**Background**

A toy brand that supplies large retail chains, and renegotiates its price with them every year, needs a caged mini quadcopter in the shape of a saucer. Children from eight years fly it indoors with their hands alone, without a transmitter. The maker is a plastic-toy moulder with its own assembly line. Its presses do not reliably fill walls thinner than 0.9 mm on large pieces, and soldering is done only at benches, away from the line.

**Goals**

- A gentle toss starts it. It holds its height, backs away from a hand or wall on any side, and stops when turned over.
- It flies for 6 minutes on a charge and recharges within 90 minutes.
- It has a mirror-red metallic look. A coloured light, seen by a child looking down at it, shows its state.
- A parent can change a broken propeller with no tool but a small one packed in the box. The battery can be reached only with a screwdriver.
- A dearer version that senses more will follow. It should reuse the large tools as far as possible.
- The price ex works is US$7.50 at most.

**Constraints**

- Volume: 300,000 a year.
- Size: at most 125 mm across and 60 mm tall, to fit the gift box.
- Flying mass: at most 40 g.
- A 12 mm test finger must not pass the cage from any side.
- It survives falls of 1.5 m onto a hard floor.
- It charges from the brand's existing lead: 5 V from USB, barrel plug 2.0 × 0.6 mm, 8 mm long, with a grip 7 mm across.
- It must pass the toy safety standards EN 71-1 and EN 62115.

# The design

## What hovering and falling ask

I aim for 30.5 g. Walls that our presses fill bring the estimate to about 35 g, so I size the drives for 35 g, or 8.8 g per rotor in hover. A fall of 1.5 m then brings 0.035 × 9.81 × 1.5 = 0.52 J into the cage, often at the rim, where the blades run closest.

## Choices that set the layout

| Choice | Taken | Rejected | Why it loses |
|---|---|---|---|
| Size | 110 mm cage, 38 mm rotors | 125 mm cage, 44 mm rotors | Cage area grows by (125/110)² = 1.29, about 4 g on 14 g. Hover power follows mass^1.5 over rotor diameter: (39/35)^1.5 / 1.16 = 1.01. Nothing is gained, and 1 g is left under the limit. |
| Drive | Brushed coreless motor, propeller on its shaft | Geared motor | Four more gear pairs and spindles to buy and fit |
| | | Brushless motor | Three leads and six transistors per motor, against two leads and one |
| Side sensing | Two heads, with a steady yaw to scan | Four heads | Two more emitters and tubes and four more leads, which the price does not carry |
| Cage | Dome on a one-piece lower frame | Dome, middle ring and bottom | A third large tool, and a second joint near the blades |

The motors stand at 23 mm from each centre line, 32.5 mm from the centre. Blade tips reach 51.5 mm and the ring's inner face is at 53.1 mm, which leaves 1.57 mm. Neighbouring discs are 8 mm apart. Ribbed stays run from each motor pod up to the ring, to keep it off the blades in a bump.

## Four rotors on bare shafts

Each motor is 6 × 15 mm with a 0.8 mm shaft. Hover takes 32,000 rpm, 0.6 A and 0.45 mN·m. At 40,000 rpm the torque rises with speed squared to 0.45 × (40/32)² = 0.70 mN·m, against a motor peak of 1.0 mN·m. Thrust is then 4 × 13.5 = 54 g, or 1.5 times the weight. The motor's own bushes carry the rotor.

Friction alone carries the torque. At the shaft, 1.0 mN·m over 0.4 mm is 2.5 N; at the can, over 3 mm, it is 0.33 N. The propeller bore is 0.76 mm, held between 0.72 and 0.78 mm. The pod's seat is 5.95 mm at the bottom, held between 5.90 and 5.98 mm. Both core pins are ground to these limits, which leave at least 0.02 mm of overlap on a nominal shaft and can. What the bought parts' own tolerances and creep take from that grip has to be worked out. Like propellers stand diagonally opposite, so that their drag torques cancel.

## Power in a small cup

The bought cell holds 0.3 Ah. Each motor's 0.6 A comes from the cell only while its transistor is on, so hover draws 2.1 A, plus 0.1 A for the electronics: 0.3 / 2.2 = 0.14 h, or 8.2 minutes to empty. The cell lies in a cup under the board. A 2 mm foam pad, squeezed into a 1.4 mm gap, holds it down and leaves it room to swell.

The mirror coat is aluminium, so solder joints must stay off it. The cup's lip lies only 0.15 mm below the board, and a clipped joint is 0.5 mm high. Each motor lead's joint therefore gets a hollow in the lip with 0.6 mm of air.

## Seeing hands and floor

Two infrared emitters sit in black tubes at the rim, tilted 22° down. A third looks down through a soft black sleeve. All share one receiver in the cup's floor. Its eye stands 2 mm proud, so that it also sees sideways, and clears the table by 1 mm. The sleeve runs from the board to 0.5 mm below the cup, so that its emitter does not light the receiver from inside.

## Clips for the propeller, screws for the battery

The dome comes off for a new propeller, so it snaps on. Four pairs of prongs on the ring hook 0.6 mm over ribs in the dome, and a pair lets go when pinched together. They stand under the outer windows, where mould steel can reach the ribs' steps from above, and the frame is open below its hooks, so neither mould needs lifters. Four wedges enter notches in the ring only when the clips are in line. A 0.8 mm gap under each hub takes the puller's fork from the box.

The body cover closes board and cell with four 1.4 × 5 mm screws from below. They reach 3 mm into its bosses.

## Pieces and how they are made

At 300,000 a year every plastic piece earns a steel mould.

| Piece | Count | Material | Process and what it asks |
|---|---|---|---|
| Lower frame | 1 | ABS | Injection moulded, then mirror coated. Two slides pierce pods and cup; the sensor seats open half up, half down, and need none |
| Dome | 1 | ABS | Injection moulded from the hub, then mirror coated; tapered windows where the halves shut |
| Body cover | 1 | ABS | Injection moulded, then mirror coated; flat parting at the seam |
| Lamp lens | 2 | PC | Injection moulded in a polished tool, parted at its flange |
| Propellers A and B | 2 + 2 | PP | Injection moulded; blades 0.72 mm thick so that they fill |
| Sensor tube | 2 | ABS, black | Injection moulded; a pin from each half forms the bore |
| Emitter sleeve | 1 | TPE, black | Injection moulded; strips off its pin |
| Main board | 1 | FR4 | Two-layer board, machine-placed parts on top only |
| Cell pad, receiver pad | 1 each | Foam | Die cut |

Motors, cell, emitters, receiver, switch, charging socket and screws are bought.

## Leads, assembly and service

Motor leads leave the can's rear, climb a duct in the pod and pass each screw boss in channels 1.1 mm deep. The rim emitters' leads lie in the spokes.

1. At the bench, solder switch, socket, emitters, receiver, motors and, last, the cell. Test the set, then fold the cell under the board.
2. Lower the set into the frame and press the motors into their pods.
3. Glue the two rim heads into their seats.
4. Fit the cover with its lenses and drive the screws.
5. Press on the propellers and snap on the dome.

Nothing is soldered in the frame. For repair the set lifts out whole, once the glue at the rim heads is cut.

## Check against the brief

- **Toss start, height, stop when turned over:** to be tested; the motion sensor and floor echo are there.
- **Backs away on any side:** to be tested. Only two sides are watched at once; the others wait for the yaw. The yaw is set to one turn a second, which brings a beam round in 0.5 s at most. A hand at 0.5 m/s comes 250 mm nearer in that time, so echoes must be read from farther off; if they can't, the empty seats need heads.
- **6 minutes:** to be tested. It uses 73 % of the cell, so an aged cell may fall short. A narrower cell, which the charging socket may ask for, must still give 2.2 × 0.1 = 0.22 Ah.
- **Recharge in 90 minutes:** to be tested; about 70 minutes estimated at 0.3 A.
- **Mirror red:** met by the coat on frame, dome and cover. We have no vacuum plant, so that step is bought outside.
- **Light:** met. The hub would hide half of a central lamp or more within about 11° of straight overhead, and one lamp off centre would hide behind it from the far side. So there are two, each with its lens, 7.5 mm to either side of the centre, under inner windows that run from 4.4 to 11.1 mm. The hub is 8.8 mm wide and can't cover both, and no ring or spoke is as wide as a lens.
- **Propeller change:** to be tested. Bending a prong by 0.6 mm strains it by 1.5 × 1.24 × 0.6 / 5.65² = 3.5 %, near the limit for ABS, so the clips suit repairs and not daily opening. If they whiten or crack, the prongs must be longer.
- **Battery behind screws:** met, four screws.
- **Dearer version:** met for the large tools; it takes two more heads and another board. The frame has four head seats, and each has a way for its leads along the spoke and into the tray. Bosses on the two empty spokes would block it, so there are none. On the switch's side the leads cross 1.3 mm above the lever and enter through a gap in the cover's tongue. In this version both ways stay empty, as openings 2.4 mm wide.
- **Price:** not costed; a full sum against US$7.50 is due before tools are ordered. Direct drive, two heads, two large cage pieces and moulds without lifters serve it.
- **Volume:** steel moulds suit 300,000 a year. The benches aren't shown to: 27 joints on each board and 4 at its rim emitters make 9.3 million a year, so the number of benches has to be worked out; line rate to be tested.
- **Size:** met, 110 mm across and 50.3 mm tall.
- **Mass under 40 g:** about 35 g estimated; to be weighed.
- **12 mm finger:** met; the widest gap, between two outer rings of the dome, is 8.0 mm across the slope. EN 71-1's finger probe for children over three is 8.6 mm thick, so it stays out too while no ring gives. Three lower rings would leave about 10 mm, where a small child's finger can pass. Four, in steps of 7.5 mm, leave 7.5 − 1.25 = 6.3 mm between them, and room for 7.5 mm beside the body and under the rim.
- **1.5 m fall:** to be tested. A push of about 16 N on the ring without its dome is estimated to close the blade gap. That stores 16 × 1.57 / 2 = 13 mJ, a fortieth of the fall. To stop the fall within the gap would take 2 × 0.52 / 0.00157 = 660 N, more than a cage of this weight can bear, so the ring will strike blades. They must give way and spring back before a shaft bends, to be tested with the dome on. First the load that buckles a blade has to be compared with the one that bends its shaft; if it is higher, the blades need a softer plastic.
- **Charging lead:** missed so far. The grip has room: the plug's axis lies 3.8 mm under the spoke and the grip needs 3.5 mm. But the socket is only 4 mm deep, so half of the 8 mm plug stays outside it. The grip stops at the cup's wall, 1.8 mm before the socket, so a full fit takes 8 − 1.8 = 6.2 mm of depth. Only 6.5 mm lie between the socket's mouth and the cell, too little with a rear wall. A deeper socket and a narrower cell that makes room for it have to be worked out, at a cost in flight time, unless the lead proves to hold and make contact at 4 mm. The model below has neither yet, and it can't be released before this is settled.
- **EN 71-1, EN 62115:** to be tested; small fingers are the main risk, since only 8.6 − 8.0 = 0.6 mm keeps the probe out and the rings give when pressed. If it gets in, the cage needs more rings, set closer together.
- **Maker's limits:** soldering met, all of it at the bench. Filling is to be tested: the cage's main walls are 0.95 mm or more, but only 0.9 mm is left behind the wedge notches. The cover's collars are 0.95 mm thick, measured from the bore; measured from the lens, they would keep only 0.88 mm.

design.py (build123d, millimetres) builds the pieces and their assembly, and ends with product, the parts list, where each made piece names the folder of its shop programs. Its other words: bodies: what moves as one, the first standing still; joins: how the copies of a body hold; joints: a tree, each at 0 in the pose drawn; holds_by: the pair that keeps a setting, or hand, or load; cables: drawn only; order: each copy with the way it comes from, and how far; show: about six seconds of the product at work; yearly: how many are made in a year; spec: the ratings, loads, sizes and flows of such a product; drives: what moves each axis; balances: it walks, flies, swims or balances; tolerances: datums, sizes and fits that matter, by piece. Part 1 of 2:

FILE: design.py
"""X runs through the two sensor heads, Y through the empty seats; the motors stand on the diagonals."""
import math

from build123d import *


# Whole aircraft
RIM_R = 55
RIM_Z = 28.8  # seam of dome and frame
SEAM_Z = 17.4  # seam of frame and body cover
MOTOR_XY = 23
MOTOR_R = MOTOR_XY * math.sqrt(2)
WALL = 0.95
DRAFT = 1
PRESS, GLUE_GAP = 0.04, 0.15  # on the diameter
AXES = (0, 90, 180, 270)
DIAGONALS = (45, 135, 225, 315)

# Dome
DOME_TOP, DOME_R, DOME_SKIN = 50.1, 99, 1.1
HUB_R, HUB_T, LIP_R = 4.4, 1.6, 53.2
DOME_RINGS = ((11.8, 1.4), (19.4, 1.2), (28, 1.2), (36.8, 1.2), (45.6, 1.2))  # radius, width
BROAD_SPOKE, THIN_SPOKE = 3.2, 1.9
WINDOW_CORNER, WINDOW_EDGE = 0.9, 0.35
STIFFENER_H = 1.1
BAND_WALL, BAND_DRAFT, SHOULDER = 1.2, 2.5, 0.8
SLOT_L, SLOT_H, SLOT_CORNER, SLOT_ANGLE = 21, 2.5, 0.9, 22
PIP_D, PIP_H = 2.4, 0.2
STEM_D, STEM_Z = 3.2, 40  # hangs under the hub
STUD_R, STUD_H = 0.7, 0.25  # round pips where spokes cross the third and the fifth ring

# Rim clips: at each thin spoke a pair of prongs hooks square over two ribs, whose feet centre the dome in the ring.
# Pinched together, a pair lets go. They stand under the outer windows, so that neither mould needs lifters
CLIP_X, CLIP_W, CLIP_Y, CLIP_ROOT, CLIP_T = 50.8, 1.4, 5.7, 1.3, 1.05
CLIP_Z, CLIP_HOOK, CLIP_HEAD, CLIP_PLAY, CLIP_LEAN, CLIP_TIP = 32.3, 0.6, 1.8, 0.1, 0.35, 0.55
HOOK_ROOM = 0.25  # between a hook and its step
HOOK_Z = CLIP_Z + HOOK_ROOM
CATCH_T, CATCH_FOOT, CATCH_DRAFT, CATCH_LEAD, LUG_H = 1.4, 1.5, 0.6, 0.75, 1.9
CATCH_Y, CATCH_END = CLIP_Y + CLIP_PLAY + CATCH_T / 2, CLIP_X + CLIP_W + 0.15
# Rim pegs: a rib under each broad spoke ends in a wedge, which enters a notch of the ring only when the clips are in line
KEY_W, KEY_TIP, KEY_L, KEY_T, KEY_PLAY = 2.6, 1.2, 1.35, 0.9, 0.1

# Lower frame
RING_IN, RING_FOOT_Z, FLANGE_R, FLANGE_Z = 53.1, 25, RIM_R, 27.15
DECK_Z = 13
DECK, ARM_WALL, TRAY_WALL, CUP_WALL, FLOOR, LIP_W = 1.15, 1.1, 1.35, 1.15, 1.3, 1.05  # walls that the melt fills
BOWL_FLAT, BOWL_R, BOWL_TURN, KNEE_R, KNEE_TURN = 28.8, 44, 31, 5.5, 85
FRAME_PARTING, GUARD_DRAFT = 0.25, 0.7  # over the underside; the draft runs both ways from here
GUARD_RINGS, GUARD_W = (25.5, 33, 40.5, 48), 1.25  # they keep out a finger probe of 8.6
SPOKE_W, SPOKE_TOP, LIP_H, LIP_END = 4.2, 15.2, 0.9, 48.5
SEAT_W, SEAT_FROM, SEAT_FULL = 7.3, 47.8, 51
SEAT_SPLIT, SEAT_SHUT = 52.75, 5  # where the mould shuts in a seat, and at what angle
STAY_ROOT, STAY_END, STAY_TOP = 4.4, 3.4, 16.8
STAY_RIB_W, STAY_RIB_H, STAY_RIB_END = 1.2, 1.7, 24.6
CUP_R, CUP_Z, CUP_EDGE, CUP_DRAFT = 16, 3, 1.5, 1.5
FLOOR_Z = CUP_Z + FLOOR
WAIST, WAIST_BLEND, ARM_ROOT, ARM_END = 16.5, 14, 3.5, 2.8  # half widths of the star-shaped body
POD_R, POD_END_Z, FOOT_D = 4.05, 7, 2.3
POD_WINDOW_W, POD_WINDOW_H = 4.8, 2.2
POD_VENT_W, POD_VENT_AT = 2.4, 2.1  # the second window, on the pod's outer side; narrow and open downward
MOTOR_PRESS, SEAT_DRAFT, SEAT_LEAD = 0.05, 0.55, 0.15  # at the bottom of the seat
SEAT_LIMITS = (-0.05, 0.03)  # on the seat's diameter
DUCT_W, DUCT_REACH, DUCT_TURN = 1.5, 3.7, 18  # for the motor's leads
PEG_HOLE_AT, PEG_HOLE_L = 45.2, 4
WIRE_NOTCH_W, WIRE_NOTCH_Z, WIRE_NOTCH_H = 2.4, 14.8, 1.6
LEAD_WAY = 1.1  # depth of the motor leads' channels on both sides of each screw boss

# Motor: coreless 6 x 15, shaft 0.8
MOTOR_D, MOTOR_L, MOTOR_SHAFT, SHAFT_OUT, MOTOR_NOSE = 6, 15, 0.8, 5, 2.2
MOTOR_Z = 21.4  # front face
MOTOR_FOOT = MOTOR_Z - MOTOR_L

# Body cover
CAP_R, CAP_TOP, CAP_HOLE, CAP_PLAY = 4.15, 22.6, 4.6, 0.2
COVER_DRAFT, COVER_EDGE = 3, 2.1
CREST_Z, CREST_R, ARM_TOP = 23.3, 13.4, 20.8
BEAD_R, BEAD_W = 12.7, 1.5
CROWN_R, CROWN_FOOT, CROWN_TOP = 11, 22.2, 25.6
CROWN_RIB_W, CROWN_RIB_H = 0.9, 0.3
LENS_D, LENS_TOP = 3.8, 25.3
LENSES = ((7.5, 0), (-7.5, 0))  # under the dome's inner windows, where the hub can't hide both
COLLAR_Z, LENS_FLANGE, LENS_FLANGE_T, LENS_FOOT = 20.6, 5.2, 1, 16.4  # trapped between collar and lamp

# Screws through the arms, TAPPING 1.4x5
SCREW_R, SCREW_D, SCREW_L, SCREW_HEAD = 22.8, 1.4, 5, 2.7
SCREW_SEAT, PILOT_D, PILOT_DEPTH, BOSS_D = SEAM_Z - 2, 1.1, 3.6, 3.1

# Propeller, from the motor's front face
PROP_R, PROP_HUB, PROP_TOP, BLADE_Z = 19, 3.6, 7.6, 4.6
PROP_FOOT = CAP_TOP + 0.8 - MOTOR_Z  # a puller's fork goes between cap and hub
BLADE_ROWS = ((1, 2.6, 22), (4, 3.9, 20), (7, 5.3, 17), (10, 6.3, 14), (13, 6.6, 11.5), (16, 6.2, 9.5), (19.2, 4.9, 8.5))  # radius, width in plan, pitch angle
BLADE_CAMBER, BLADE_TIP, BLADE_EDGE, PROP_VENT, HUB_EDGE = 0.05, 2.2, 0.2, 0.6, 0.9
BORE_LIMITS = (-0.04, 0.02)  # on the diameter of the hub's bore
BLADE_T = 0.72  # the least wall that the melt fills
ROTORS = ((1, 1, "A", 102), (-1, 1, "B", 126), (-1, -1, "A", 151), (1, -1, "B", 12))  # corner, hand (A runs clockwise), angle

# Sensor heads, for T-1 (3 mm) emitters
TUBE_D, TUBE_L, TUBE_GRIP, TUBE_TILT = 5, 9, 3, 22
NOSE_R, NOSE_Z = 53.6, 21.6
PEG_AT, PEG_L, PEG_W, PEG_T = 5.5, 8.2, 1.1, 1.5
EAR_SPAN, EAR_W = 6.6, 1.4
LED_D, LED_FLANGE, LED_BASE, LED_L, LED_LEADS, LED_PITCH = 3, 3.8, 1, 4.2, 2.2, 2.54
SENSORS = (0, 180)

# Board, and all that hangs on it
BOARD, BOARD_T, BOARD_CORNER, BOARD_Z = 27, 0.8, 1.5, 14.3
BOARD_TOP = BOARD_Z + BOARD_T
POST_XY, POST_D, PIN_D, PIN_HOLE = 11.8, 2.3, 1.3, 1.5
PINS = ((-POST_XY, POST_XY), (POST_XY, -POST_XY))
MOTOR_PAD, SENSOR_PAD, CELL_PAD = (11.8, 8.6), (11.2, 0.9), (10.9, 3.6)  # mirrored about the centre lines
THERMISTOR_PAD = (-6.9, 12.3)
RECEIVER_PADS = ((6.5, -9.1), (6.5, -10.7), (6.5, -12.3))  # pins 1 to 3: output, ground, supply
WIRE_HOLE, RECEIVER_HOLE, CELL_HOLE, LEAD_HOLE, LEG_HOLE = 0.6, 0.8, 0.9, 0.9, 1.4
# The leads of motors and rim emitters are soldered under the board and clipped to JOINT_H, clear of the cell and the cup's metallised lip
JOINT_H, JOINT_GAP, HOLLOW_R = 0.5, 0.6, 1.4
SWITCH_Y, SWITCH_L, SWITCH_W, SWITCH_H = -11.4, 8.6, 4.4, 4.5
LEVER_OUT, LEVER_W, LEVER_T, SWITCH_TRAVEL, SWITCH_LEG = 4, 2, 1.5, 2, 4.1
SWITCH_NOTCH_W, SWITCH_NOTCH_Z, FORK_END = 5, 11, 18.2
# Socket for a 2.0 x 0.6 barrel plug, 8 long; a grip of 7 passes under the spoke. Its body is a plain block
JACK_FRONT, JACK_L, JACK_W, JACK_H, JACK_AXIS = 14.5, 5, 5, 7.5, 5.1
JACK_PINS = ((0, 4.4), (1.9, 2.3))  # centre pin and sleeve contact: across, and behind its front
PORT_W, PORT_H = 6, 4.8
# The downward emitter's sleeve runs from the board out through the floor, so that none of its light stays in the cup
DOWN_AT, DOWN_HOLE, SLEEVE_D, SLEEVE_TOP, SLEEVE_Z = (5.45, 10.95), 4.9, 4.8, 5.75, CUP_Z - 0.5
SLEEVE_L = BOARD_Z - SLEEVE_Z
SLEEVE_GRIP, SLEEVE_GRIP_L, SLEEVE_LEAD = 2.6, 2.4, 0.4  # the soft band that stretches over any T-1 body, 2.9 to 3.1 across
# TSOP38238: its face is flush with the cup's underside, so that the whole eye stands out and sees sideways too
RECEIVER_AT, RECEIVER_Z, RECEIVER_PLAY = (-1, -11.2), CUP_Z, 0.15
RECEIVER_L, RECEIVER_W, RECEIVER_T, RECEIVER_EYE, RECEIVER_PITCH, LEG_SLEEVE = 6.95, 5, 2.8, 4, 2.54, 0.8
BACKING_L, BACKING_W, BACKING_T, BACKING_CORNER = 6, 4, 4, 0.8
# Cell: a pouch of 8.6 x 16 x 23 and its protection board. Four low walls on the floor keep it off socket, switch and sleeve
POUCH_L, CELL_W, CELL_T, CELL_TAPE, CELL_X = 23, 16, 8.6, 2, 0.35
CELL_L, CELL_Z = POUCH_L + CELL_TAPE, FLOOR_Z
CELL_PLAY, CELL_WALL_AT, CELL_WALL_L, CELL_WALL_T, CELL_WALL_H = 0.35, 9, 2, 1.4, 2.2
PAD_L, PAD_W, PAD_T, PAD_CORNER = 22, 12, 2, 1.5
WIRE, CELL_WIRE = 0.5, 1


def tan(degrees):
    return math.tan(math.radians(degrees))


def polar(radius, degrees):
    return radius * math.cos(math.radians(degrees)), radius * math.sin(math.radians(degrees))


def turned(angles):
    return Locations(*[Rot(Z=a) for a in angles])


def tapered(plan, z, to, angle=DRAFT):
    """A prism from the plan at height z, which narrows toward `to`."""
    with BuildPart() as prism:
        with BuildSketch(Plane.XY.offset(z)):
            add(plan)
        extrude(amount=to - z)
        draft(prism.faces().filter_by(Plane.XY, reverse=True), Plane.XY.offset(z), math.copysign(angle, to - z))
    return prism.part


def dome_z(r, under=0):
    """Height of the dome's sphere, or of one that lies `under` it."""
    return DOME_TOP - DOME_R + math.sqrt((DOME_R - under) ** 2 - r * r)


def dome_windows():
    """The openings of the web, as tapered plugs."""
    edges = [HUB_R, *[r + side * w / 2 for r, w in DOME_RINGS for side in (-1, 1)], LIP_R]
    plugs = []
    for inner, outer in zip(edges[::2], edges[1::2]):
        top, bottom = dome_z(inner) + 0.3, dome_z(outer, DOME_SKIN) - 0.3
        with BuildPart() as row:
            with BuildSketch(Plane.XY.offset(top)) as plan:
                Circle(outer)
                Circle(inner, mode=Mode.SUBTRACT)
                with turned(DIAGONALS[:2]):
                    Rectangle(2 * RIM_R, BROAD_SPOKE, mode=Mode.SUBTRACT)
                if inner > HUB_R:
                    with turned(AXES[:2]):
                        Rectangle(2 * RIM_R, THIN_SPOKE, mode=Mode.SUBTRACT)
                fillet(plan.vertices(), WINDOW_CORNER)
            extrude(amount=bottom - top, taper=DRAFT)
        plugs += row.solids()
    return plugs


def band_slots():
    """Eight notches in the band's lower edge, which the frame's flange closes."""
    with BuildPart() as slot:
        with BuildSketch(Plane.YZ.offset(RIM_R - 5)) as shape:
            with Locations((0, RIM_Z - 1)):
                Trapezoid(SLOT_L + 0.4, SLOT_H + 1, 85, align=(Align.CENTER, Align.MIN))
            fillet(shape.vertices().group_by(Axis.Y)[-1], SLOT_CORNER)
        extrude(amount=7)
    return [slot.part.rotate(Axis.Z, a + side * SLOT_ANGLE) for a in AXES for side in (-1, 1)]


def catch_rib(side):
    """Hangs from the band's lip; its step, which lies under an outer window, takes the hook."""
    back, top, foot = RIM_R - BAND_WALL * 0.8, dome_z(LIP_R + 0.4, DOME_SKIN / 2), RIM_Z - CATCH_FOOT
    heel = math.sqrt(RING_IN ** 2 - (CATCH_Y + CATCH_T / 2) ** 2) - CLIP_PLAY
    with BuildPart() as rib:
        with BuildSketch(Plane.XZ.offset(-side * CATCH_Y)):
            Polygon((CLIP_X + 0.1, foot), (heel - 0.6, foot), (heel, RIM_Z), (back, RIM_Z), (back, top), (CATCH_END + 0.05, top), (CATCH_END, CLIP_Z), (CLIP_X, CLIP_Z), align=None)
        extrude(amount=CATCH_T / 2, both=True)
        draft(rib.faces().filter_by(Axis.Y), Plane.XY.offset(CLIP_Z), -CATCH_DRAFT)
        # the bevel that finds the prong's tip
        split(bisect_by=Plane((0, side * (CLIP_Y + CLIP_PLAY + CATCH_LEAD), foot), z_dir=(0, side, tan(25))))
    return rib.part


def rim_key(play):
    """The wedge under a broad spoke, on +X, or with `play` its notch in the ring."""
    root, tip, low = KEY_W / 2 + play, KEY_TIP / 2 + play, RIM_Z - KEY_L - play
    with BuildPart() as key:
        with BuildSketch(Plane.YZ.offset(RING_IN - 3 * play)):
            Polygon((-tip, low), (tip, low), (root, RIM_Z), (-root, RIM_Z), align=None)
        extrude(amount=KEY_T + 4 * play)
    return key.part


def key_rib():
    """Carries the wedge up the inside of the band to the spoke."""
    with BuildPart() as rib:
        with BuildSketch(Plane.XY.offset(RIM_Z)):
            with Locations((RING_IN, 0)):
                Rectangle(KEY_T + 0.2, KEY_W, align=(Align.MIN, Align.CENTER))
        extrude(amount=dome_z(RING_IN + KEY_T, DOME_SKIN / 2) - RIM_Z, taper=-CATCH_DRAFT)
        add(rim_key(0))
    return rib.part


def make_dome():
    outer = RIM_R - (dome_z(RIM_R) - RIM_Z) * tan(BAND_DRAFT)
    inner = outer - BAND_WALL + 0.05
    with BuildPart() as dome:
        with BuildSketch(Plane.XZ) as section:
            with BuildLine():
                RadiusArc((0, DOME_TOP), (outer, dome_z(outer)), DOME_R)
                Polyline((outer, dome_z(outer)), (RIM_R, RIM_Z), (RIM_R - BAND_WALL, RIM_Z), (inner, dome_z(inner, DOME_SKIN)))
                underside = RadiusArc((HUB_R - 0.3, dome_z(HUB_R - 0.3, DOME_SKIN)), (inner, dome_z(inner, DOME_SKIN)), DOME_R - DOME_SKIN)
                Polyline(underside @ 0, (HUB_R - 0.7, DOME_TOP - HUB_T), (0, DOME_TOP - HUB_T), (0, DOME_TOP))
            make_face()
            fillet(section.vertices().sort_by_distance((outer, dome_z(outer), 0))[0], SHOULDER)
        revolve(axis=Axis.Z)
        # a stiffener under every spoke
        for angles, start in ((DIAGONALS, HUB_R - 2), (AXES, DOME_RINGS[0][0])):
            with turned(angles):
                add(stiffener(start, inner + 0.4))
        with Locations((0, 0, DOME_TOP - DOME_SKIN / 2)):
            Cylinder(PIP_D / 2, DOME_SKIN / 2 + PIP_H, align=(Align.CENTER, Align.CENTER, Align.MIN))
        add([*band_slots(), *dome_windows()], mode=Mode.SUBTRACT)
        skin = max(dome.faces().filter_by(GeomType.SPHERE), key=lambda f: f.area)
        fillet([e for e in skin.edges() if HUB_R - 1 < math.hypot((e @ 0.5).X, (e @ 0.5).Y) < LIP_R + 0.1 and abs((e @ 0.3).Y) > 0.01], WINDOW_EDGE)
        with turned(AXES):
            add([catch_rib(1), catch_rib(-1)])
        with turned(DIAGONALS):
            add(key_rib())
        with BuildSketch(Plane.XY.offset(DOME_TOP - HUB_T / 2)):
            Circle(STEM_D / 2)
        extrude(amount=STEM_Z - DOME_TOP + HUB_T / 2, taper=DRAFT)
        with Locations(*[(*polar(r, a), dome_z(r, STUD_R - STUD_H)) for angles, (r, _) in ((DIAGONALS, DOME_RINGS[2]), (AXES, DOME_RINGS[4])) for a in angles]):
            Sphere(STUD_R)
    return dome.part


def stiffener(start, end):
    top, low = DOME_SKIN / 2, DOME_SKIN + STIFFENER_H
    with BuildPart() as rib:
        with BuildSketch(Plane.XZ):
            with BuildLine():
                RadiusArc((start, dome_z(start, top)), (end, dome_z(end, top)), DOME_R - top)
                Line((end, dome_z(end, top)), (end, dome_z(end, low)))
                RadiusArc((start + 2, dome_z(start + 2, low)), (end, dome_z(end, low)), DOME_R - low)
                Line((start + 2, dome_z(start + 2, low)), (start, dome_z(start, top)))
            make_face()
        extrude(amount=WALL / 2, both=True)
    return rib.part


def bowl_line(over, start, top):
    """The lower guard's section, `over` its underside: flat, a long arc, a knee, and up to the ring."""
    bend = Vector(BOWL_FLAT, DECK_Z + BOWL_R)
    knee = bend + Vector(polar(BOWL_R - KNEE_R, BOWL_TURN - 90))
    a, b = bend + Vector(polar(BOWL_R - over, BOWL_TURN - 90)), knee + Vector(polar(KNEE_R - over, KNEE_TURN - 90))
    with BuildLine() as line:
        Line((start, DECK_Z + over), (BOWL_FLAT, DECK_Z + over))
        RadiusArc((BOWL_FLAT, DECK_Z + over), a, over - BOWL_R)
        RadiusArc(a, b, over - KNEE_R)
        Line(b, (b.X + (top - b.Y) / tan(KNEE_TURN), top))
    return Wire(line.edges())


def bowl_z(r, over=0):
    return DECK_Z + BOWL_R - math.sqrt((BOWL_R - over) ** 2 - max(r - BOWL_FLAT, 0) ** 2)


def bowl(low, high, start=WAIST - WALL / 2):
    lines = [bowl_line(over, start, FLANGE_Z + 0.3) for over in (low, high)]
    with BuildPart() as shell:
        with BuildSketch(Plane.XZ):
            with BuildLine():
                add(lines)
                for end in (0, 1):
                    Line(lines[0] @ end, lines[1] @ end)
            make_face()
        revolve(axis=Axis.Z)
    return shell.part


def arm_plan(inset):
    root, end = ARM_ROOT - inset, ARM_END - inset
    with BuildSketch() as plan:
        with BuildLine():
            sides = Polyline((MOTOR_R, end), (WAIST, root), (WAIST, -root), (MOTOR_R, -end))
            TangentArc((MOTOR_R, -end), (MOTOR_R, end), tangent=sides % 1)
        make_face()
    return plan.sketch


def star(inset, arm_inset=None):
    """Plan of the body: a square that blends into four arms."""
    with BuildSketch() as plan:
        Rectangle(2 * (WAIST - inset), 2 * (WAIST - inset))
        with turned(DIAGONALS):
            add(arm_plan(arm_inset or inset))
        fillet([v for v in plan.vertices() if math.hypot(v.X, v.Y) < MOTOR_R - 1], WAIST_BLEND + inset)
    return plan.sketch


def spoke_plan(inset, end):
    """The four spokes between the rotors, or with `inset` their channels."""
    with BuildSketch() as plan:
        with turned(AXES):
            with Locations((WAIST - 2, 0)):
                Rectangle(end - WAIST + 2, SPOKE_W - 2 * inset, align=(Align.MIN, Align.CENTER))
        # the spoke forks round the switch's lever
        fork, plain = SWITCH_NOTCH_W / 2 + WALL + 0.1 - inset, SPOKE_W / 2 - inset
        Polygon((fork, 2 - WAIST), (-fork, 2 - WAIST), (-fork, -FORK_END - 1), (-plain, -FORK_END - 5), (plain, -FORK_END - 5), (fork, -FORK_END - 1), align=None)
    return plan.sketch


def stay_plan(inset, end):
    """The four stays from the pods out to the ring, or with `inset` their channels."""
    root = STAY_ROOT / 2 - inset
    tip = root - (STAY_ROOT - STAY_END) / 2 * (end - MOTOR_R) / (RIM_R - MOTOR_R)
    with BuildSketch() as plan:
        with turned(DIAGONALS):
            Polygon((MOTOR_R, -root), (end, -tip), (end, tip), (MOTOR_R, root), align=None)
    return plan.sketch


def guard():
    """Spokes, stays, sensor seats and four thin rings, all cut from one bowl."""
    with BuildPart() as web:
        with BuildSketch(mode=Mode.PRIVATE) as plan:
            for r in GUARD_RINGS[::-1]:
                Circle(r + GUARD_W / 2)
                Circle(r - GUARD_W / 2, mode=Mode.SUBTRACT)
            add([spoke_plan(0, RIM_R), stay_plan(0, RIM_R)])
            with turned(AXES):
                half = [(SEAT_FROM, SPOKE_W / 2), (SEAT_FULL, SEAT_W / 2), (RIM_R, SEAT_W / 2)]
                Polygon(*[(x, -y) for x, y in half], *half[::-1], align=None)
        add(tapered(plan.sketch, DECK_Z - 0.5, RIM_Z, GUARD_DRAFT))
        add(bowl(0, DECK), mode=Mode.INTERSECT)
    return web.part


def channel_sides(plan, width, top, rib, ends):
    """The raised edges of spokes or stays: level at first, then `rib` high up with the bowl, into which they run out.
    ends: the radius at which they start to fall, and the points that lead from there back to the bowl's long arc."""
    low, high, start = DECK * 0.7, DECK + rib, WAIST - WALL / 2
    rise = BOWL_FLAT + math.sqrt((BOWL_R - high) ** 2 - (DECK_Z + BOWL_R - top) ** 2)
    fade, *back = ends
    with BuildPart() as sides:
        with BuildSketch(Plane.XZ):
            with BuildLine():
                Polyline((BOWL_FLAT, bowl_z(0, low)), (start, bowl_z(0, low)), (start, top), (rise, top))
                RadiusArc((rise, top), (fade, bowl_z(fade, high)), high - BOWL_R)
                Polyline((fade, bowl_z(fade, high)), *back, (LIP_END, bowl_z(LIP_END, low)))
                RadiusArc((BOWL_FLAT, bowl_z(0, low)), (LIP_END, bowl_z(LIP_END, low)), low - BOWL_R)
            make_face()
        revolve(axis=Axis.Z)
        strips = (plan(0, RIM_R) - plan(width, RIM_R + 1)).faces()
        add(Part() + [tapered(strip, DECK_Z - 0.5, RING_FOOT_Z, GUARD_DRAFT) for strip in strips], mode=Mode.INTERSECT)
    return sides.part


def stay_ribs():
    """They run on across the knee to the ring's foot, and keep the ring off the blades in a bump."""
    knee = Vector(BOWL_FLAT, DECK_Z + BOWL_R) + Vector(polar(BOWL_R - KNEE_R, BOWL_TURN - 90))
    within = [knee + Vector(polar(KNEE_R - DECK * 0.7, turn - 90)) for turn in (KNEE_TURN - 10, (KNEE_TURN + BOWL_TURN) / 2, BOWL_TURN)]
    return channel_sides(stay_plan, STAY_RIB_W, STAY_TOP, STAY_RIB_H, (LIP_END + 1, (RING_IN + 0.2, STAY_RIB_END), *[(p.X, p.Y) for p in within]))


def pod():
    """A motor pod with its foot, and the duct for the leads on its -X side."""
    waist_z = bowl_z(MOTOR_R, FRAME_PARTING)
    widest = POD_R + (waist_z - POD_END_Z) * tan(DRAFT)
    neck = POD_END_Z - math.sqrt(POD_R ** 2 - (FOOT_D / 2) ** 2)
    with BuildPart() as body:
        with BuildSketch(Plane.XZ) as section:
            with BuildLine():
                Polyline((POD_R, POD_END_Z), (widest, waist_z), (widest - (SEAM_Z - waist_z) * tan(DRAFT), SEAM_Z), (0, SEAM_Z), (0, 0),
                         (FOOT_D / 2 - neck * tan(DRAFT), 0), (FOOT_D / 2, neck))
                RadiusArc((FOOT_D / 2, neck), (POD_R, POD_END_Z), -POD_R)
            make_face()
            fillet(section.vertices().group_by(Axis.Y)[0].sort_by(Axis.X)[-1], 0.5)
        revolve(axis=Axis.Z)
        for to in (MOTOR_FOOT, SEAM_Z):
            with BuildSketch(Plane.XY.offset(DECK_Z + FRAME_PARTING)):
                RectangleRounded(DUCT_REACH + WALL + 0.1, DUCT_W + 2 * WALL + 0.2, 1.3, align=(Align.MAX, Align.CENTER))
            extrude(amount=to - DECK_Z - FRAME_PARTING, taper=DRAFT)
    return body.part


def pod_room():
    """Seat of a 6 mm can: a slight taper that grips its rear end, and the groove for the leads."""
    grip = (MOTOR_D - MOTOR_PRESS) / 2
    mouth = grip + (SEAM_Z - 0.4 - MOTOR_FOOT) * tan(SEAT_DRAFT)
    with BuildPart() as room:
        with BuildSketch(Plane.XZ):
            Polygon((0, MOTOR_FOOT), (grip, MOTOR_FOOT), (mouth, SEAM_Z - 0.4), (mouth + SEAT_LEAD, SEAM_Z + 0.1), (0, SEAM_Z + 0.1), align=None)
        revolve(axis=Axis.Z)
        with BuildSketch(Plane.XY.offset(SEAM_Z + 1)):
            RectangleRounded(DUCT_REACH + 0.2, DUCT_W + 0.4, 0.5, align=(Align.MAX, Align.CENTER))
        extrude(amount=MOTOR_FOOT - SEAM_Z - 1, taper=DRAFT)
    return room.part


def pod_window(reach):
    """The half-round opening under a motor, from the pod's inner side out along Y."""
    with BuildPart() as window:
        with BuildSketch(Plane.XZ.offset(POD_R + 1)):
            with BuildLine():
                arc = ThreePointArc((-POD_WINDOW_W / 2, MOTOR_FOOT), (0, MOTOR_FOOT - POD_WINDOW_H), (POD_WINDOW_W / 2, MOTOR_FOOT))
                Line(arc @ 1, arc @ 0)
            make_face()
        extrude(amount=-(POD_R + 1 + reach))
    return window.part


def pod_vent():
    """The second opening under a motor, on the pod's +X side."""
    with BuildPart() as vent:
        with BuildSketch(Plane.XY.offset(MOTOR_FOOT)):
            with Locations((POD_VENT_AT, 0)):
                RectangleRounded(POD_R, POD_VENT_W, 0.5, align=(Align.MIN, Align.CENTER))
        extrude(amount=-POD_R, taper=-3 * DRAFT)
    return vent.part


def cell_wall(side, x):
    """A low wall beside the cell, bevelled to lead it in."""
    face, top = CELL_W / 2 + CELL_PLAY, FLOOR_Z + CELL_WALL_H
    with BuildPart() as wall:
        with BuildSketch(Plane.XY.offset(FLOOR_Z - 0.2)):
            with Locations((x, side * (face + CELL_WALL_T / 2))):
                Rectangle(CELL_WALL_L, CELL_WALL_T)
        extrude(amount=CELL_WALL_H + 0.2, taper=GUARD_DRAFT)
        split(bisect_by=Plane((0, side * (face + 0.4), top), z_dir=(0, side, -tan(25))))
    return wall.part


def cup_room():
    inner = CUP_R - CUP_WALL
    with BuildPart() as room:
        with BuildSketch(Plane.XZ) as section:
            Polygon((0, FLOOR_Z), (inner, FLOOR_Z), (inner + (SEAM_Z - FLOOR_Z) * tan(CUP_DRAFT), SEAM_Z), (0, SEAM_Z), align=None)
            fillet(section.vertices().group_by(Axis.Y)[0].sort_by(Axis.X)[-1], CUP_EDGE - CUP_WALL)
        revolve(axis=Axis.Z)
    return room.part


def switch_notch():
    with BuildPart() as notch:
        with BuildSketch(Plane.XY.offset(SWITCH_NOTCH_Z)):
            with Locations((0, -FORK_END)):
                Rectangle(SWITCH_NOTCH_W - 0.3, 5, align=(Align.CENTER, Align.MIN))
        with BuildSketch(Plane.XY.offset(SEAM_Z + 1)):
            with Locations((0, -FORK_END - 0.5)):
                Rectangle(SWITCH_NOTCH_W + 0.3, 5.5, align=(Align.CENTER, Align.MIN))
        loft()
    return notch.part


def plug_port(reach):
    """The opening in the cup's wall for the charging plug."""
    with BuildPart() as port:
        with BuildSketch(Plane.XZ.offset(-reach)):
            with Locations((0, BOARD_Z - JACK_AXIS)):
                RectangleRounded(PORT_W, PORT_H, 1)
        extrude(amount=reach - CUP_R + 2)
    return port.part


def prong(side):
    """A snap arm on a lug inside the ring; it leans toward its hook, which gives it draft."""
    foot, tip, top = RING_FOOT_Z, CLIP_Y + CLIP_PLAY + CLIP_HOOK, CLIP_Z + CLIP_HEAD
    back = CLIP_Y - CLIP_T + 0.1
    shape = [(CLIP_Y - CLIP_LEAN - CLIP_ROOT, foot), (CLIP_Y - CLIP_LEAN, foot), (CLIP_Y, HOOK_Z), (tip, HOOK_Z), (tip, HOOK_Z + 0.35), (back + CLIP_TIP, top), (back, top)]
    with BuildPart() as arm:
        with BuildSketch(Plane.YZ.offset(CLIP_X)):
            Polygon(*[(side * y, z) for y, z in shape][::side], align=None)
        extrude(amount=RING_IN - CLIP_X + 0.2)
        with BuildSketch(Plane.XZ):
            Polygon((RIM_R, foot - 1), (RIM_R, foot + LUG_H), (CLIP_X + CLIP_W + 0.1, foot + LUG_H), (CLIP_X + CLIP_W, top + 1), (CLIP_X + 0.1, top + 1), (CLIP_X, foot - 1), align=None)
        extrude(amount=2 * CLIP_Y, both=True, mode=Mode.INTERSECT)
    return arm.part


# each pod is turned so that its duct ends over its window
POD_PLACES = [Pos(sx * MOTOR_XY, sy * MOTOR_XY) * Rot(Z=a + sx * sy * DUCT_TURN) for a, (sx, sy, *_) in zip(DIAGONALS, ROTORS)]


def head_place(angle):
    """A sensor head's place: its nose in the seat, its axis running inward and up."""
    return Rot(Z=angle) * Pos(NOSE_R, 0, NOSE_Z) * Rot(Y=TUBE_TILT - 90)


def seat_room(side):
    """Half of a sensor seat on +X, which needs no side core: the inner half (1) opens upward, the outer (-1) downward."""
    r = (TUBE_D + GLUE_GAP) / 2
    with BuildPart() as room:
        with BuildSketch(Plane(head_place(0))):
            Circle(r)
            with Locations((side * r, 0)):
                Rectangle(2 * r, 2 * r)
        extrude(amount=PEG_AT / 2, both=True)
        split(bisect_by=Plane((SEAT_SPLIT, 0, NOSE_Z), z_dir=(-side, 0, side * tan(SEAT_SHUT))))
    return room.part


def make_lower_frame():
    parting = DECK_Z + FRAME_PARTING
    with BuildPart() as frame:
        # tray with four arms
        for to in (SEAM_Z, DECK_Z):
            add(tapered(star(0), parting, to))
        add([guard(), channel_sides(spoke_plan, LIP_W, SPOKE_TOP, LIP_H, (LIP_END - 2.5,)), stay_ribs()])
        with Locations(*POD_PLACES):
            add(pod())
        # cell cup and ring
        with BuildSketch(Plane.XZ) as section:
            Polygon((0, CUP_Z), (CUP_R, CUP_Z), (CUP_R + (parting - CUP_Z) * tan(CUP_DRAFT), parting), (0, parting), align=None)
            fillet(section.vertices().group_by(Axis.Y)[0].sort_by(Axis.X)[-1], CUP_EDGE)
            skirt = RING_IN + WALL
            Polygon((RING_IN, RING_FOOT_Z), (skirt, RING_FOOT_Z), (skirt + 0.05, FLANGE_Z), (FLANGE_R, FLANGE_Z), (FLANGE_R, RIM_Z), (RING_IN + 0.05, RIM_Z), align=None)
        revolve(axis=Axis.Z)
        with turned(AXES):
            add([prong(1), prong(-1)])
        with turned(DIAGONALS):
            add(rim_key(KEY_PLAY), mode=Mode.SUBTRACT)
        # rooms; a boss for each screw stays in its arm
        add(tray_room(), mode=Mode.SUBTRACT)
        add(cup_room(), mode=Mode.SUBTRACT)
        add(joint_hollows(), mode=Mode.SUBTRACT)
        with Locations(*POD_PLACES):
            add(pod_room(), mode=Mode.SUBTRACT)
        with PolarLocations(SCREW_R, 4, DIAGONALS[0]):
            add(screw_hole(), mode=Mode.SUBTRACT)
        with GridLocations(2 * MOTOR_XY, 2 * MOTOR_XY, 2, 2):
            add(pod_window(POD_R + 1), mode=Mode.SUBTRACT)
        with Locations(*[Pos(sx * MOTOR_XY, sy * MOTOR_XY) * Rot(Z=90 - sx * 90) for sx, sy, *_ in ROTORS]):
            add(pod_vent(), mode=Mode.SUBTRACT)
        # board seats and its two pins
        with BuildSketch(Plane.XY.offset(DECK_Z + DECK)):
            with GridLocations(2 * POST_XY, 2 * POST_XY, 2, 2):
                Circle(POST_D / 2 + 0.2)
        extrude(amount=BOARD_Z - DECK_Z - DECK)
        with Locations(*[(x, y, BOARD_Z) for x, y in PINS]):
            Cone(PIN_D / 2, PIN_D / 2 - 0.1, BOARD_T, align=(Align.CENTER, Align.CENTER, Align.MIN))
        # sensor seats, peg holes and ways for the wires
        for side in (1, -1):
            with turned(AXES):
                add(seat_room(side), mode=Mode.SUBTRACT)
        with BuildSketch():
            with PolarLocations(PEG_HOLE_AT, 4):
                Rectangle(PEG_HOLE_L, PEG_W + GLUE_GAP)
        extrude(amount=NOSE_Z, mode=Mode.SUBTRACT)
        with BuildSketch(Plane.XY.offset(WIRE_NOTCH_Z)):
            with turned(AXES[:3]):  # on the fourth side leads can pass over the switch's lever
                with Locations((WAIST - WALL / 2, 0)):
                    Rectangle(2 * WALL, WIRE_NOTCH_W)
        extrude(amount=SEAM_Z, mode=Mode.SUBTRACT)
        # openings for switch, charging plug, receiver and downward emitter
        add(switch_notch(), mode=Mode.SUBTRACT)
        add(plug_port(CUP_R + 1), mode=Mode.SUBTRACT)
        add(floor_holes(), mode=Mode.SUBTRACT)
        add([cell_wall(side, end * CELL_WALL_AT) for side in (1, -1) for end in (1, -1)])
    return frame.part


def floor_holes():
    """For the receiver and the emitter's sleeve; both widen upward, to lead them in. The cup's lip is eased for the sleeve's collar."""
    with BuildPart() as holes:
        with BuildSketch(Plane.XY.offset(CUP_Z - 0.1)):
            with Locations(RECEIVER_AT):
                RectangleRounded(RECEIVER_L + 2 * RECEIVER_PLAY, RECEIVER_W + 2 * RECEIVER_PLAY, 0.3)
            with Locations(DOWN_AT):
                Circle(DOWN_HOLE / 2)
        extrude(amount=FLOOR + 0.2, taper=-6)
        with BuildSketch(Plane.XY.offset(DECK_Z - 1)):
            with Locations(DOWN_AT):
                Circle(SLEEVE_TOP / 2 + 0.2)
        extrude(amount=DECK + 1.2, taper=-DRAFT)
    return holes.part


def joint_hollows():
    """A countersunk hollow in the cup's lip under the solder joint of each motor lead"""
    low, lip = BOARD_Z - JOINT_H - JOINT_GAP, DECK_Z + DECK
    with BuildPart() as hollows:
        with Locations(*[(*pad, low) for sx, sy, *_ in ROTORS for pad in motor_pads(sx, sy)]):
            Cone(HOLLOW_R - (lip - low), HOLLOW_R + BOARD_Z - lip, BOARD_Z - low, align=(Align.CENTER, Align.CENTER, Align.MIN))
    return hollows.part


def tray_room():
    """Each screw's boss is stepped: the motor's leads lie on the step, under the seam, between boss and wall."""
    with BuildPart() as room:
        add(tapered(star(TRAY_WALL, ARM_WALL), SEAM_Z, DECK_Z + DECK))
        for d, top in ((SCREW_HEAD + 2 * DECK + 0.3, SEAM_Z - LEAD_WAY), (BOSS_D + 0.35, SEAM_Z + 1)):
            with BuildSketch(Plane.XY.offset(DECK_Z)):
                with PolarLocations(SCREW_R, 4, DIAGONALS[0]):
                    Circle(d / 2)
            extrude(amount=top - DECK_Z, taper=DRAFT, mode=Mode.SUBTRACT)
    return room.part


def screw_hole():
    head, shank = SCREW_HEAD / 2 + 0.15, SCREW_D / 2 + 0.05
    with BuildPart() as hole:
        with BuildSketch(Plane.XZ):
            Polygon((0, DECK_Z - 1), (head + 0.08, DECK_Z - 1), (head, SCREW_SEAT), (shank, SCREW_SEAT), (shank, SEAM_Z + 1), (0, SEAM_Z + 1), align=None)
        revolve(axis=Axis.Z)
    return hole.part


def arm_z(r):
    """Height of the cover's ridge."""
    return CREST_Z - (CREST_Z - ARM_TOP) * (r - CREST_R) / (MOTOR_R - CREST_R)


def cover_body(wall):
    """The cover's outer form, or with `wall` the room inside it: a star that rises to a ring round a low crown."""
    crest = CREST_Z - wall
    with BuildPart() as body:
        add(tapered(star(wall + 0.06), SEAM_Z, CROWN_TOP, COVER_DRAFT))
        with BuildSketch(Plane.XZ):
            Polygon((0, SEAM_Z - 1), (RIM_R, SEAM_Z - 1), (RIM_R, arm_z(RIM_R) - wall), (CREST_R, crest), (0, crest), align=None)
        revolve(axis=Axis.Z, mode=Mode.INTERSECT)
        slope = body.faces().filter_by(GeomType.CONE).sort_by(SortBy.AREA)[-1]
        fillet(slope.outer_wire().edges(), COVER_EDGE - wall)
        # groove round the crown
        foot, rim = CROWN_FOOT - wall, CROWN_R + 0.5 + wall * 0.95
        with BuildSketch(Plane.XZ):
            Polygon((0, foot), (rim, foot), (rim + 0.4, crest + 0.1), (0, crest + 0.1), align=None)
        revolve(axis=Axis.Z, mode=Mode.SUBTRACT)
        with BuildSketch(Plane.XZ):
            with BuildLine():
                arc = TangentArc((0, CROWN_TOP - wall), (CROWN_R - wall / 3, foot), tangent=(1, 0))
                Polyline(arc @ 1, (0, foot), arc @ 0)
            make_face()
        revolve(axis=Axis.Z)
    return body.part


def cover_room():
    """The room inside the cover; the collars of the lenses stay in it."""
    with BuildPart() as room:
        add(cover_body(WALL))
        with BuildSketch(Plane.XY.offset(COLLAR_Z)):
            with Locations(*LENSES):
                Circle((LENS_D + GLUE_GAP) / 2 + WALL)
        extrude(amount=CROWN_TOP - COLLAR_Z, mode=Mode.SUBTRACT)
    return room.part


def tongue(width, low):
    """A piece of wall that reaches down into a notch of the frame, on +X."""
    with BuildPart() as tab:
        with BuildSketch(Plane.XY.offset(SEAM_Z)):
            with Locations((WAIST - 0.06 - WALL / 2, 0)):
                Rectangle(WALL, width)
        extrude(amount=low - SEAM_Z)
    return tab.part


def crown_rib():
    """A half-round rib from near the top down the crown, along +X."""
    rise = CROWN_TOP - CROWN_FOOT
    ball = (CROWN_R ** 2 + rise ** 2) / (2 * rise)
    with BuildPart() as rib:
        with BuildSketch(Plane.YZ):
            with Locations((0, CROWN_TOP + CROWN_RIB_H - CROWN_RIB_W / 2)):
                Circle(CROWN_RIB_W / 2)
        revolve(axis=Axis((0, 0, CROWN_TOP - ball), (0, 1, 0)), revolution_arc=math.degrees(math.asin((CROWN_R + 0.2) / ball)))
        split(bisect_by=Plane.YZ.offset(LENS_D / 4))
    return rib.part


def make_body_cover():
    ceiling = MOTOR_Z + CAP_PLAY
    with BuildPart() as cover:
        add(cover_body(0))
        with turned(AXES):
            add(crown_rib())
        with Locations((0, 0, CREST_Z - 0.1)):
            Torus(BEAD_R, BEAD_W / 2)
        with GridLocations(2 * MOTOR_XY, 2 * MOTOR_XY, 2, 2):
            add(cap())
        add(cover_room(), mode=Mode.SUBTRACT)
        with BuildSketch(Plane.XY.offset(SEAM_Z)):
            with GridLocations(2 * MOTOR_XY, 2 * MOTOR_XY, 2, 2):
                Circle(MOTOR_D / 2 + 0.14)
        extrude(amount=ceiling - SEAM_Z, taper=1.5, mode=Mode.SUBTRACT)
        with BuildSketch(Plane.XY.offset(SEAM_Z)):
            with GridLocations(2 * MOTOR_XY, 2 * MOTOR_XY, 2, 2):
                Circle(CAP_HOLE / 2)
        extrude(amount=CAP_TOP, mode=Mode.SUBTRACT)
        # screw bosses, posts that clamp the board's corners on their seats, and the bores of the lenses
        for radius, d, low in ((SCREW_R, BOSS_D, SEAM_Z), (POST_XY * math.sqrt(2), POST_D, BOARD_TOP)):
            top = arm_z(radius) - WALL / 2
            with BuildSketch(Plane.XY.offset(top)):
                with PolarLocations(radius, 4, DIAGONALS[0]):
                    Circle(d / 2)
            extrude(amount=low - top, taper=DRAFT)
        with BuildSketch(Plane.XY.offset(SEAM_Z)):
            with PolarLocations(SCREW_R, 4, DIAGONALS[0]):
                Circle(PILOT_D / 2)
        extrude(amount=PILOT_DEPTH, mode=Mode.SUBTRACT)
        with BuildSketch(Plane.XY.offset(SEAM_Z)):
            with Locations(*LENSES):
                Circle((LENS_D + GLUE_GAP) / 2)
        extrude(amount=CROWN_TOP, mode=Mode.SUBTRACT)
        chamfer([cover.edges().filter_by(GeomType.CIRCLE).sort_by_distance((*at, COLLAR_Z))[0] for at in LENSES], 0.3)
        # tongues close the frame's notches, but for the leads of four heads
        with turned(AXES[:3]):
            add(tongue(WIRE_NOTCH_W - 0.3, WIRE_NOTCH_Z + WIRE_NOTCH_H))
        with turned([270]):
            add(tongue(SWITCH_NOTCH_W - 0.3, BOARD_Z))
        with BuildSketch(Plane.XY.offset(BOARD_Z - 1)):
            with Locations((0, -WAIST)):
                Rectangle(WIRE_NOTCH_W, 4 * WALL)
        extrude(amount=WIRE_NOTCH_Z + WIRE_NOTCH_H - BOARD_Z + 1, mode=Mode.SUBTRACT)
    return cover.part


def cap():
    with BuildPart() as body:
        with BuildSketch(Plane.XY.offset(SEAM_Z)):
            Circle(CAP_R)
        extrude(amount=CAP_TOP - SEAM_Z, taper=1.5)
        fillet(body.edges().group_by(Axis.Z)[-1], 0.5)
    return body.part


def make_lens():
    """A light pipe from one of the board's two lamps out through the crown."""
    r, flange = LENS_D / 2, LENS_FLANGE / 2
    with BuildPart() as lens:
        with BuildSketch(Plane.XZ):
            with BuildLine():
                Polyline((0, LENS_TOP - COLLAR_Z), (0, LENS_FOOT - COLLAR_Z), (r - 0.4, LENS_FOOT - COLLAR_Z), (r - 0.2, -LENS_FLANGE_T), (flange, -LENS_FLANGE_T), (flange, 0), (r, 0), (r, LENS_TOP - COLLAR_Z - 0.9))
                TangentArc((0, LENS_TOP - COLLAR_Z), (r, LENS_TOP - COLLAR_Z - 0.9), tangent=(1, 0))
            make_face()
        revolve(axis=Axis.Z)
    return lens.part


def blade_line(row, beyond, lift=0):
    """Trailing edge, middle and leading edge of a blade's mean line, carried `beyond` its edges and lifted."""
    _, width, pitch = row
    half = width / 2 + beyond
    sag = BLADE_CAMBER * width * (2 * half / width) ** 2
    crown = BLADE_Z + BLADE_CAMBER * width / 2 + lift
    return (-half, crown - sag - half * tan(pitch)), (0, crown), (half, crown - sag + half * tan(pitch))


def blade():
    """One cambered, twisted blade along +X, for anticlockwise running."""
    with BuildPart() as wing:
        for row in BLADE_ROWS:
            half_t = BLADE_T / 2 / math.cos(math.radians(row[2]))
            with BuildSketch(Plane.YZ.offset(row[0])):
                with BuildLine():
                    faces = [ThreePointArc(*blade_line(row, 0.1 * row[1], side * half_t)) for side in (1, -1)]
                    for end in (0, 1):
                        Line(faces[0] @ end, faces[1] @ end)
                make_face()
        loft()
        with BuildSketch() as plan:
            with BuildLine():
                edges = [Spline(*[(r, side * width / 2) for r, width, _ in BLADE_ROWS]) for side in (1, -1)]
                for end in (0, 1):
                    Line(edges[0] @ end, edges[1] @ end)
            make_face()
            with Locations((BLADE_ROWS[0][0] + 0.1, 0)):
                Rectangle(PROP_R - BLADE_ROWS[0][0] - 0.1, PROP_R, align=(Align.MIN, Align.CENTER), mode=Mode.INTERSECT)
            fillet(plan.vertices().group_by(Axis.X)[-1], BLADE_TIP)
        extrude(amount=PROP_TOP, mode=Mode.INTERSECT)
        fillet([e for f in wing.faces().sort_by(SortBy.AREA)[-2:] for e in f.edges() if e.center().X > PROP_HUB / 2], BLADE_EDGE)
    return wing.part


def make_propeller_b():
    bore, vent = (MOTOR_SHAFT - PRESS) / 2, PROP_VENT / 2  # pushed on a 0.8 mm shaft, as far as the step; pulls off for changing
    with BuildPart() as propeller:
        with BuildSketch(Plane.XZ) as section:
            r = PROP_HUB / 2
            Polygon((bore + 0.3, PROP_FOOT), (r - 0.1, PROP_FOOT), (r, BLADE_Z - 1.4), (r, BLADE_Z + 1.4), (r - 0.05, PROP_TOP),
                    (vent, PROP_TOP), (vent, SHAFT_OUT), (bore, SHAFT_OUT - 0.1), (bore, PROP_FOOT + 0.3), align=None)
            fillet(section.vertices().group_by(Axis.Y)[-1].sort_by(Axis.X)[-1], HUB_EDGE)
        revolve(axis=Axis.Z)
        with turned((0, 180)):
            add(blade())
    return propeller.part


def make_propeller_a():
    with BuildPart() as propeller:
        add(make_propeller_b())
        mirror(about=Plane.XZ, mode=Mode.REPLACE)
    return propeller.part


def make_sensor_tube():
    """Narrows the emitter's beam. Nose at z = 0; the peg stands in a hole of the spoke."""
    r, grip = TUBE_D / 2, (LED_D + GLUE_GAP) / 2
    with BuildPart() as tube:
        with BuildSketch(Plane.XZ):
            Polygon((grip + 0.06, 0), (r - 0.3, 0), (r, 0.3), (r, TUBE_GRIP), (r + 0.1, PEG_AT), (r + 0.05, TUBE_L), (grip + 0.15, TUBE_L), (grip, TUBE_L - 0.15),
                    (grip, TUBE_L - TUBE_GRIP), align=None)
        revolve(axis=Axis.Z)
        with Locations((0.5 - r, 0, PEG_AT)):
            Box(PEG_L - r + 0.5, PEG_W, PEG_T, align=(Align.MAX, Align.CENTER, Align.CENTER))
        with Locations((0, 0, PEG_AT)):
            with PolarLocations(r - 0.5, 2, 90):
                Box(EAR_SPAN / 2 - r + 0.5, EAR_W, PEG_T, align=(Align.MIN, Align.CENTER, Align.CENTER))
    return tube.part

def make_sleeve():
    """Shrouds the downward emitter, flange and all; it is soft, and a band in its bore grips the T-1 body. Nose at z = 0"""
    r, flange, step = SLEEVE_D / 2, LED_FLANGE / 2 + 0.03, SLEEVE_L - LED_BASE
    nose, mouth = r - (step - 1.3) * tan(SEAT_DRAFT), LED_D / 2 - step * tan(SEAT_DRAFT)
    band = step - SLEEVE_LEAD
    with BuildPart() as sleeve:
        with BuildSketch(Plane.XZ):
            Polygon((mouth, 0), (nose - 0.3, 0), (nose, 0.4), (r, step - 1.3), (SLEEVE_TOP / 2, step - 0.5), (SLEEVE_TOP / 2, SLEEVE_L), (flange, SLEEVE_L), (flange, step),
                    (LED_D / 2, step), (SLEEVE_GRIP / 2, band), (SLEEVE_GRIP / 2, band - SLEEVE_GRIP_L), (LED_D / 2 - LED_L * tan(SEAT_DRAFT), step - LED_L), align=None)
        revolve(axis=Axis.Z)
    return sleeve.part


def motor_pads(sx, sy):
    a, b = MOTOR_PAD
    return (sx * a, sy * b), (sx * b, sy * a)


def sensor_pads(side):
    return [(side * SENSOR_PAD[0], way * SENSOR_PAD[1]) for way in (1, -1)]


CELL_PADS = [(CELL_PAD[0], side * CELL_PAD[1]) for side in (1, -1)]
DOWN_PADS = [(DOWN_AT[0] + side * LED_PITCH / 2, DOWN_AT[1]) for side in (1, -1)]
SWITCH_PADS = [(k * SWITCH_TRAVEL, SWITCH_Y) for k in (-1, 0, 1)]
SWITCH_LEGS = [(side * SWITCH_LEG, SWITCH_Y) for side in (-1, 1)]
JACK_PADS = [(x, JACK_FRONT - back) for x, back in JACK_PINS]


def make_main_board():
    wires = [p for sx, sy, *_ in ROTORS for p in motor_pads(sx, sy)] + sensor_pads(1) + sensor_pads(-1) + [THERMISTOR_PAD]
    with BuildPart() as board:
        with BuildSketch():
            RectangleRounded(BOARD, BOARD, BOARD_CORNER)
            for places, d in ((PINS, PIN_HOLE), (wires, WIRE_HOLE), (RECEIVER_PADS, RECEIVER_HOLE), (CELL_PADS, CELL_HOLE), (DOWN_PADS + SWITCH_PADS + JACK_PADS, LEAD_HOLE), (SWITCH_LEGS, LEG_HOLE)):
                with Locations(*places):
                    Circle(d / 2, mode=Mode.SUBTRACT)
        extrude(amount=BOARD_T)
    return board.part


def make_cell_pad():
    """Double-sided foam between board and cell. Squeezed by 30 %, it holds the cell down, leaves it room to swell,
    and presses the board against the cover's posts whatever the mouldings scatter"""
    with BuildPart() as pad:
        with BuildSketch():
            RectangleRounded(PAD_L, PAD_W, PAD_CORNER)
        extrude(amount=PAD_T)
    return pad.part


def make_receiver_pad():
    """Black foam on the receiver's back: shades it, and meets the switch when a finger presses the eye"""
    with BuildPart() as pad:
        with BuildSketch():
            RectangleRounded(BACKING_L, BACKING_W, BACKING_CORNER)
        extrude(amount=BACKING_T)
    return pad.part


# Bought parts

def make_motor_can():
    with BuildPart() as can:
        Cylinder(MOTOR_D / 2, MOTOR_L, align=(Align.CENTER, Align.CENTER, Align.MAX))
        fillet(can.edges().group_by(Axis.Z)[-1], 0.4)
        with Locations((0, 0, 0.2)):
            Cylinder(MOTOR_NOSE / 2, 0.6)
        with Locations((0, 0, -MOTOR_L)):
            Cylinder(MOTOR_D / 2 - 0.5, 0.8, mode=Mode.SUBTRACT)
        with PolarLocations(MOTOR_D * 0.3, 3, 90):
            Hole(0.35, 0.6)
        with Locations((0, 0, 0.5)):
            Hole(MOTOR_SHAFT / 2 + 0.03, MOTOR_L - 1.5)
    return can.part


def make_motor_shaft():
    with BuildPart() as shaft:
        with Locations((0, 0, SHAFT_OUT)):
            Cylinder(MOTOR_SHAFT / 2, SHAFT_OUT + MOTOR_L - 3, align=(Align.CENTER, Align.CENTER, Align.MAX))
        chamfer(shaft.edges().group_by(Axis.Z)[-1], 0.1)
    return shaft.part


def make_emitter():
    """T-1 diode with clipped leads; it shines along -Z from the front of its flange."""
    with BuildPart() as diode:
        Cylinder(LED_D / 2, LED_L, align=(Align.CENTER, Align.CENTER, Align.MAX))
        fillet(diode.edges().group_by(Axis.Z)[0], LED_D / 2 - 0.1)
        Cylinder(LED_FLANGE / 2, LED_BASE, align=(Align.CENTER, Align.CENTER, Align.MIN))
        with Locations((0, 0, LED_BASE)):
            with GridLocations(0, LED_PITCH, 1, 2):
                Box(0.5, 0.5, LED_LEADS, align=(Align.CENTER, Align.CENTER, Align.MIN))
    return diode.part


def make_receiver():
    """Lies on its face, eye down, legs toward +X, which puts pin 1 at +Y. The legs are sleeved, and formed up into the board."""
    root, leg_z, rise = RECEIVER_L / 2, RECEIVER_T - 1, BOARD_Z - RECEIVER_Z
    with BuildPart() as module:
        Box(RECEIVER_L, RECEIVER_W, RECEIVER_T, align=(Align.CENTER, Align.CENTER, Align.MIN))
        with Locations((RECEIVER_W / 2 - root, 0)):
            Sphere(RECEIVER_EYE / 2, arc_size2=0, align=(Align.CENTER, Align.CENTER, Align.MAX))
        for k, pad in zip((1, 0, -1), RECEIVER_PADS):
            x, y, start = pad[0] - RECEIVER_AT[0], pad[1] - RECEIVER_AT[1], k * RECEIVER_PITCH
            with BuildLine() as leg:
                FilletPolyline((root - 0.2, start, leg_z), (root + 1.3, start, leg_z), (x, y, leg_z), (x, y, rise), radius=0.8)
            with BuildSketch(Plane.YZ.offset(root - 0.2)):
                with Locations((start, leg_z)):
                    Circle(LEG_SLEEVE / 2)
            sweep(path=leg.wire())
            with Locations((x, y, rise - 0.2)):
                Box(0.4, 0.5, BOARD_T + 0.8, align=(Align.CENTER, Align.CENTER, Align.MIN))
    return module.part


def make_cell():
    with BuildPart() as cell:
        with Locations((-CELL_TAPE / 2, 0, CELL_T / 2)):
            Box(POUCH_L, CELL_W, CELL_T)
        fillet(cell.edges(), 1)
    return cell.part


def make_cell_end():
    """The protection board under its yellow tape."""
    with BuildPart() as end:
        with Locations((CELL_L / 2 - CELL_TAPE / 2, 0, CELL_T / 2 - 1)):
            Box(CELL_TAPE, CELL_W - 2, 4)
        fillet(end.faces().sort_by(Axis.X)[-1].edges(), 0.8)
    return end.part


def make_switch_body():
    with BuildPart() as body:
        with Locations(Location((0, 0, SWITCH_W / 2), (90, 0, 0))):
            Box(SWITCH_L - 0.4, SWITCH_W - 0.4, SWITCH_H)
            with Locations((0, 0, 0.4)):
                Box(SWITCH_L, SWITCH_W, SWITCH_H - 0.8)
            with Locations((0, 0, SWITCH_H / 2)):
                Box(LEVER_W + SWITCH_TRAVEL + 0.2, LEVER_T + 0.2, 2, mode=Mode.SUBTRACT)
        with Locations((0, 0, -0.4)):
            with GridLocations(SWITCH_TRAVEL, 0, 3, 1):
                Box(0.6, 0.4, 2.8)
            with GridLocations(2 * SWITCH_LEG, 0, 2, 1):
                Box(0.3, 1.1, 2.8)
    return body.part


def make_switch_lever():
    with BuildPart() as lever:
        with Locations((SWITCH_TRAVEL / 2, 0.95 - SWITCH_H / 2, SWITCH_W / 2)):
            Box(LEVER_W, LEVER_OUT + 0.95, LEVER_T, align=(Align.CENTER, Align.MAX, Align.CENTER))
    return lever.part


def make_jack():
    """Mouth on y = 0, toward +Y."""
    with BuildPart() as jack:
        Box(JACK_W, JACK_L, JACK_H, align=(Align.CENTER, Align.MAX, Align.MIN))
        with BuildSketch(Plane.XZ):
            with Locations((0, JACK_AXIS)):
                Circle(1.1)
                Circle(0.3, mode=Mode.SUBTRACT)
        extrude(amount=JACK_L - 1, mode=Mode.SUBTRACT)
        with Locations(*[(-x, -back, 0) for x, back in JACK_PINS]):
            Box(0.7, 0.3, 1.8, align=(Align.CENTER, Align.CENTER, Align.MAX))
    return jack.part


def make_screw():
    with BuildPart() as screw:
        with BuildSketch(Plane.XZ) as section:
            Polygon((0, -SCREW_L), (0.15, -SCREW_L), (SCREW_D / 2, 1.1 - SCREW_L), (SCREW_D / 2, 0), (SCREW_HEAD / 2, 0), (SCREW_HEAD / 2, 1.16), (0, 1.16), align=None)
            fillet(section.vertices().group_by(Axis.Y)[-1].sort_by(Axis.X)[-1], 0.5)
        revolve(axis=Axis.Z)
        with Locations((0, 0, 1.16)):
            with turned((0, 90)):
                Box(1.5, 0.35, 1.3, mode=Mode.SUBTRACT)
    return screw.part


# Wires

def wire(d, colour, *points):
    """Each point is a place, a position there and a heading."""
    through = [["airframe", [round(v, 2) for v in (place * Pos(*at)).position], [round(v, 2) for v in (place * Pos(*way)).position - place.position]] for place, at, way in points]
    return {"d": d, "finish": f"{colour} plastic", "through": through}


def motor_wires():
    """Out of the can's rear, up the pod's duct, through the channel beside the screw boss and down into the board's corner."""
    wires, duct, over = [], 0.35 - DUCT_REACH, SEAM_Z - LEAD_WAY + WIRE * 0.7
    along, across = sum(MOTOR_PAD) / math.sqrt(2), (MOTOR_PAD[0] - MOTOR_PAD[1]) / math.sqrt(2)
    for pod_place, angle, (sx, sy, hand, _) in zip(POD_PLACES, DIAGONALS, ROTORS):
        arm = Rot(Z=angle)
        for side, colour in zip((-sx * sy, sx * sy), ("red", "blue") if hand == "A" else ("white", "black")):
            y = side * 0.3
            wires.append(wire(WIRE, colour, (pod_place, (0, y, MOTOR_FOOT + 0.4), (0, 0, -1)), (pod_place, (duct / 2, y, MOTOR_FOOT - 1.25), (-1, 0, 0)),
                              (pod_place, (duct, y, MOTOR_FOOT + 0.4), (0, 0, 1)), (pod_place, (duct, y, over - 1.1), (0, 0, 1)), (arm, (MOTOR_R - 5.1, (arm.inverse() * pod_place * Pos(duct, y)).position.Y, over), (-1, 0, 0)),
                              (arm, (SCREW_R, side * (BOSS_D / 2 + WIRE * 0.85), over), (-1, side * 0.1, 0)), (arm, (along + 2.6, side * across, over + 0.3), (-1, 0, 0)), (arm, (along, side * across, BOARD_TOP), (0, 0, -1))))
    return wires
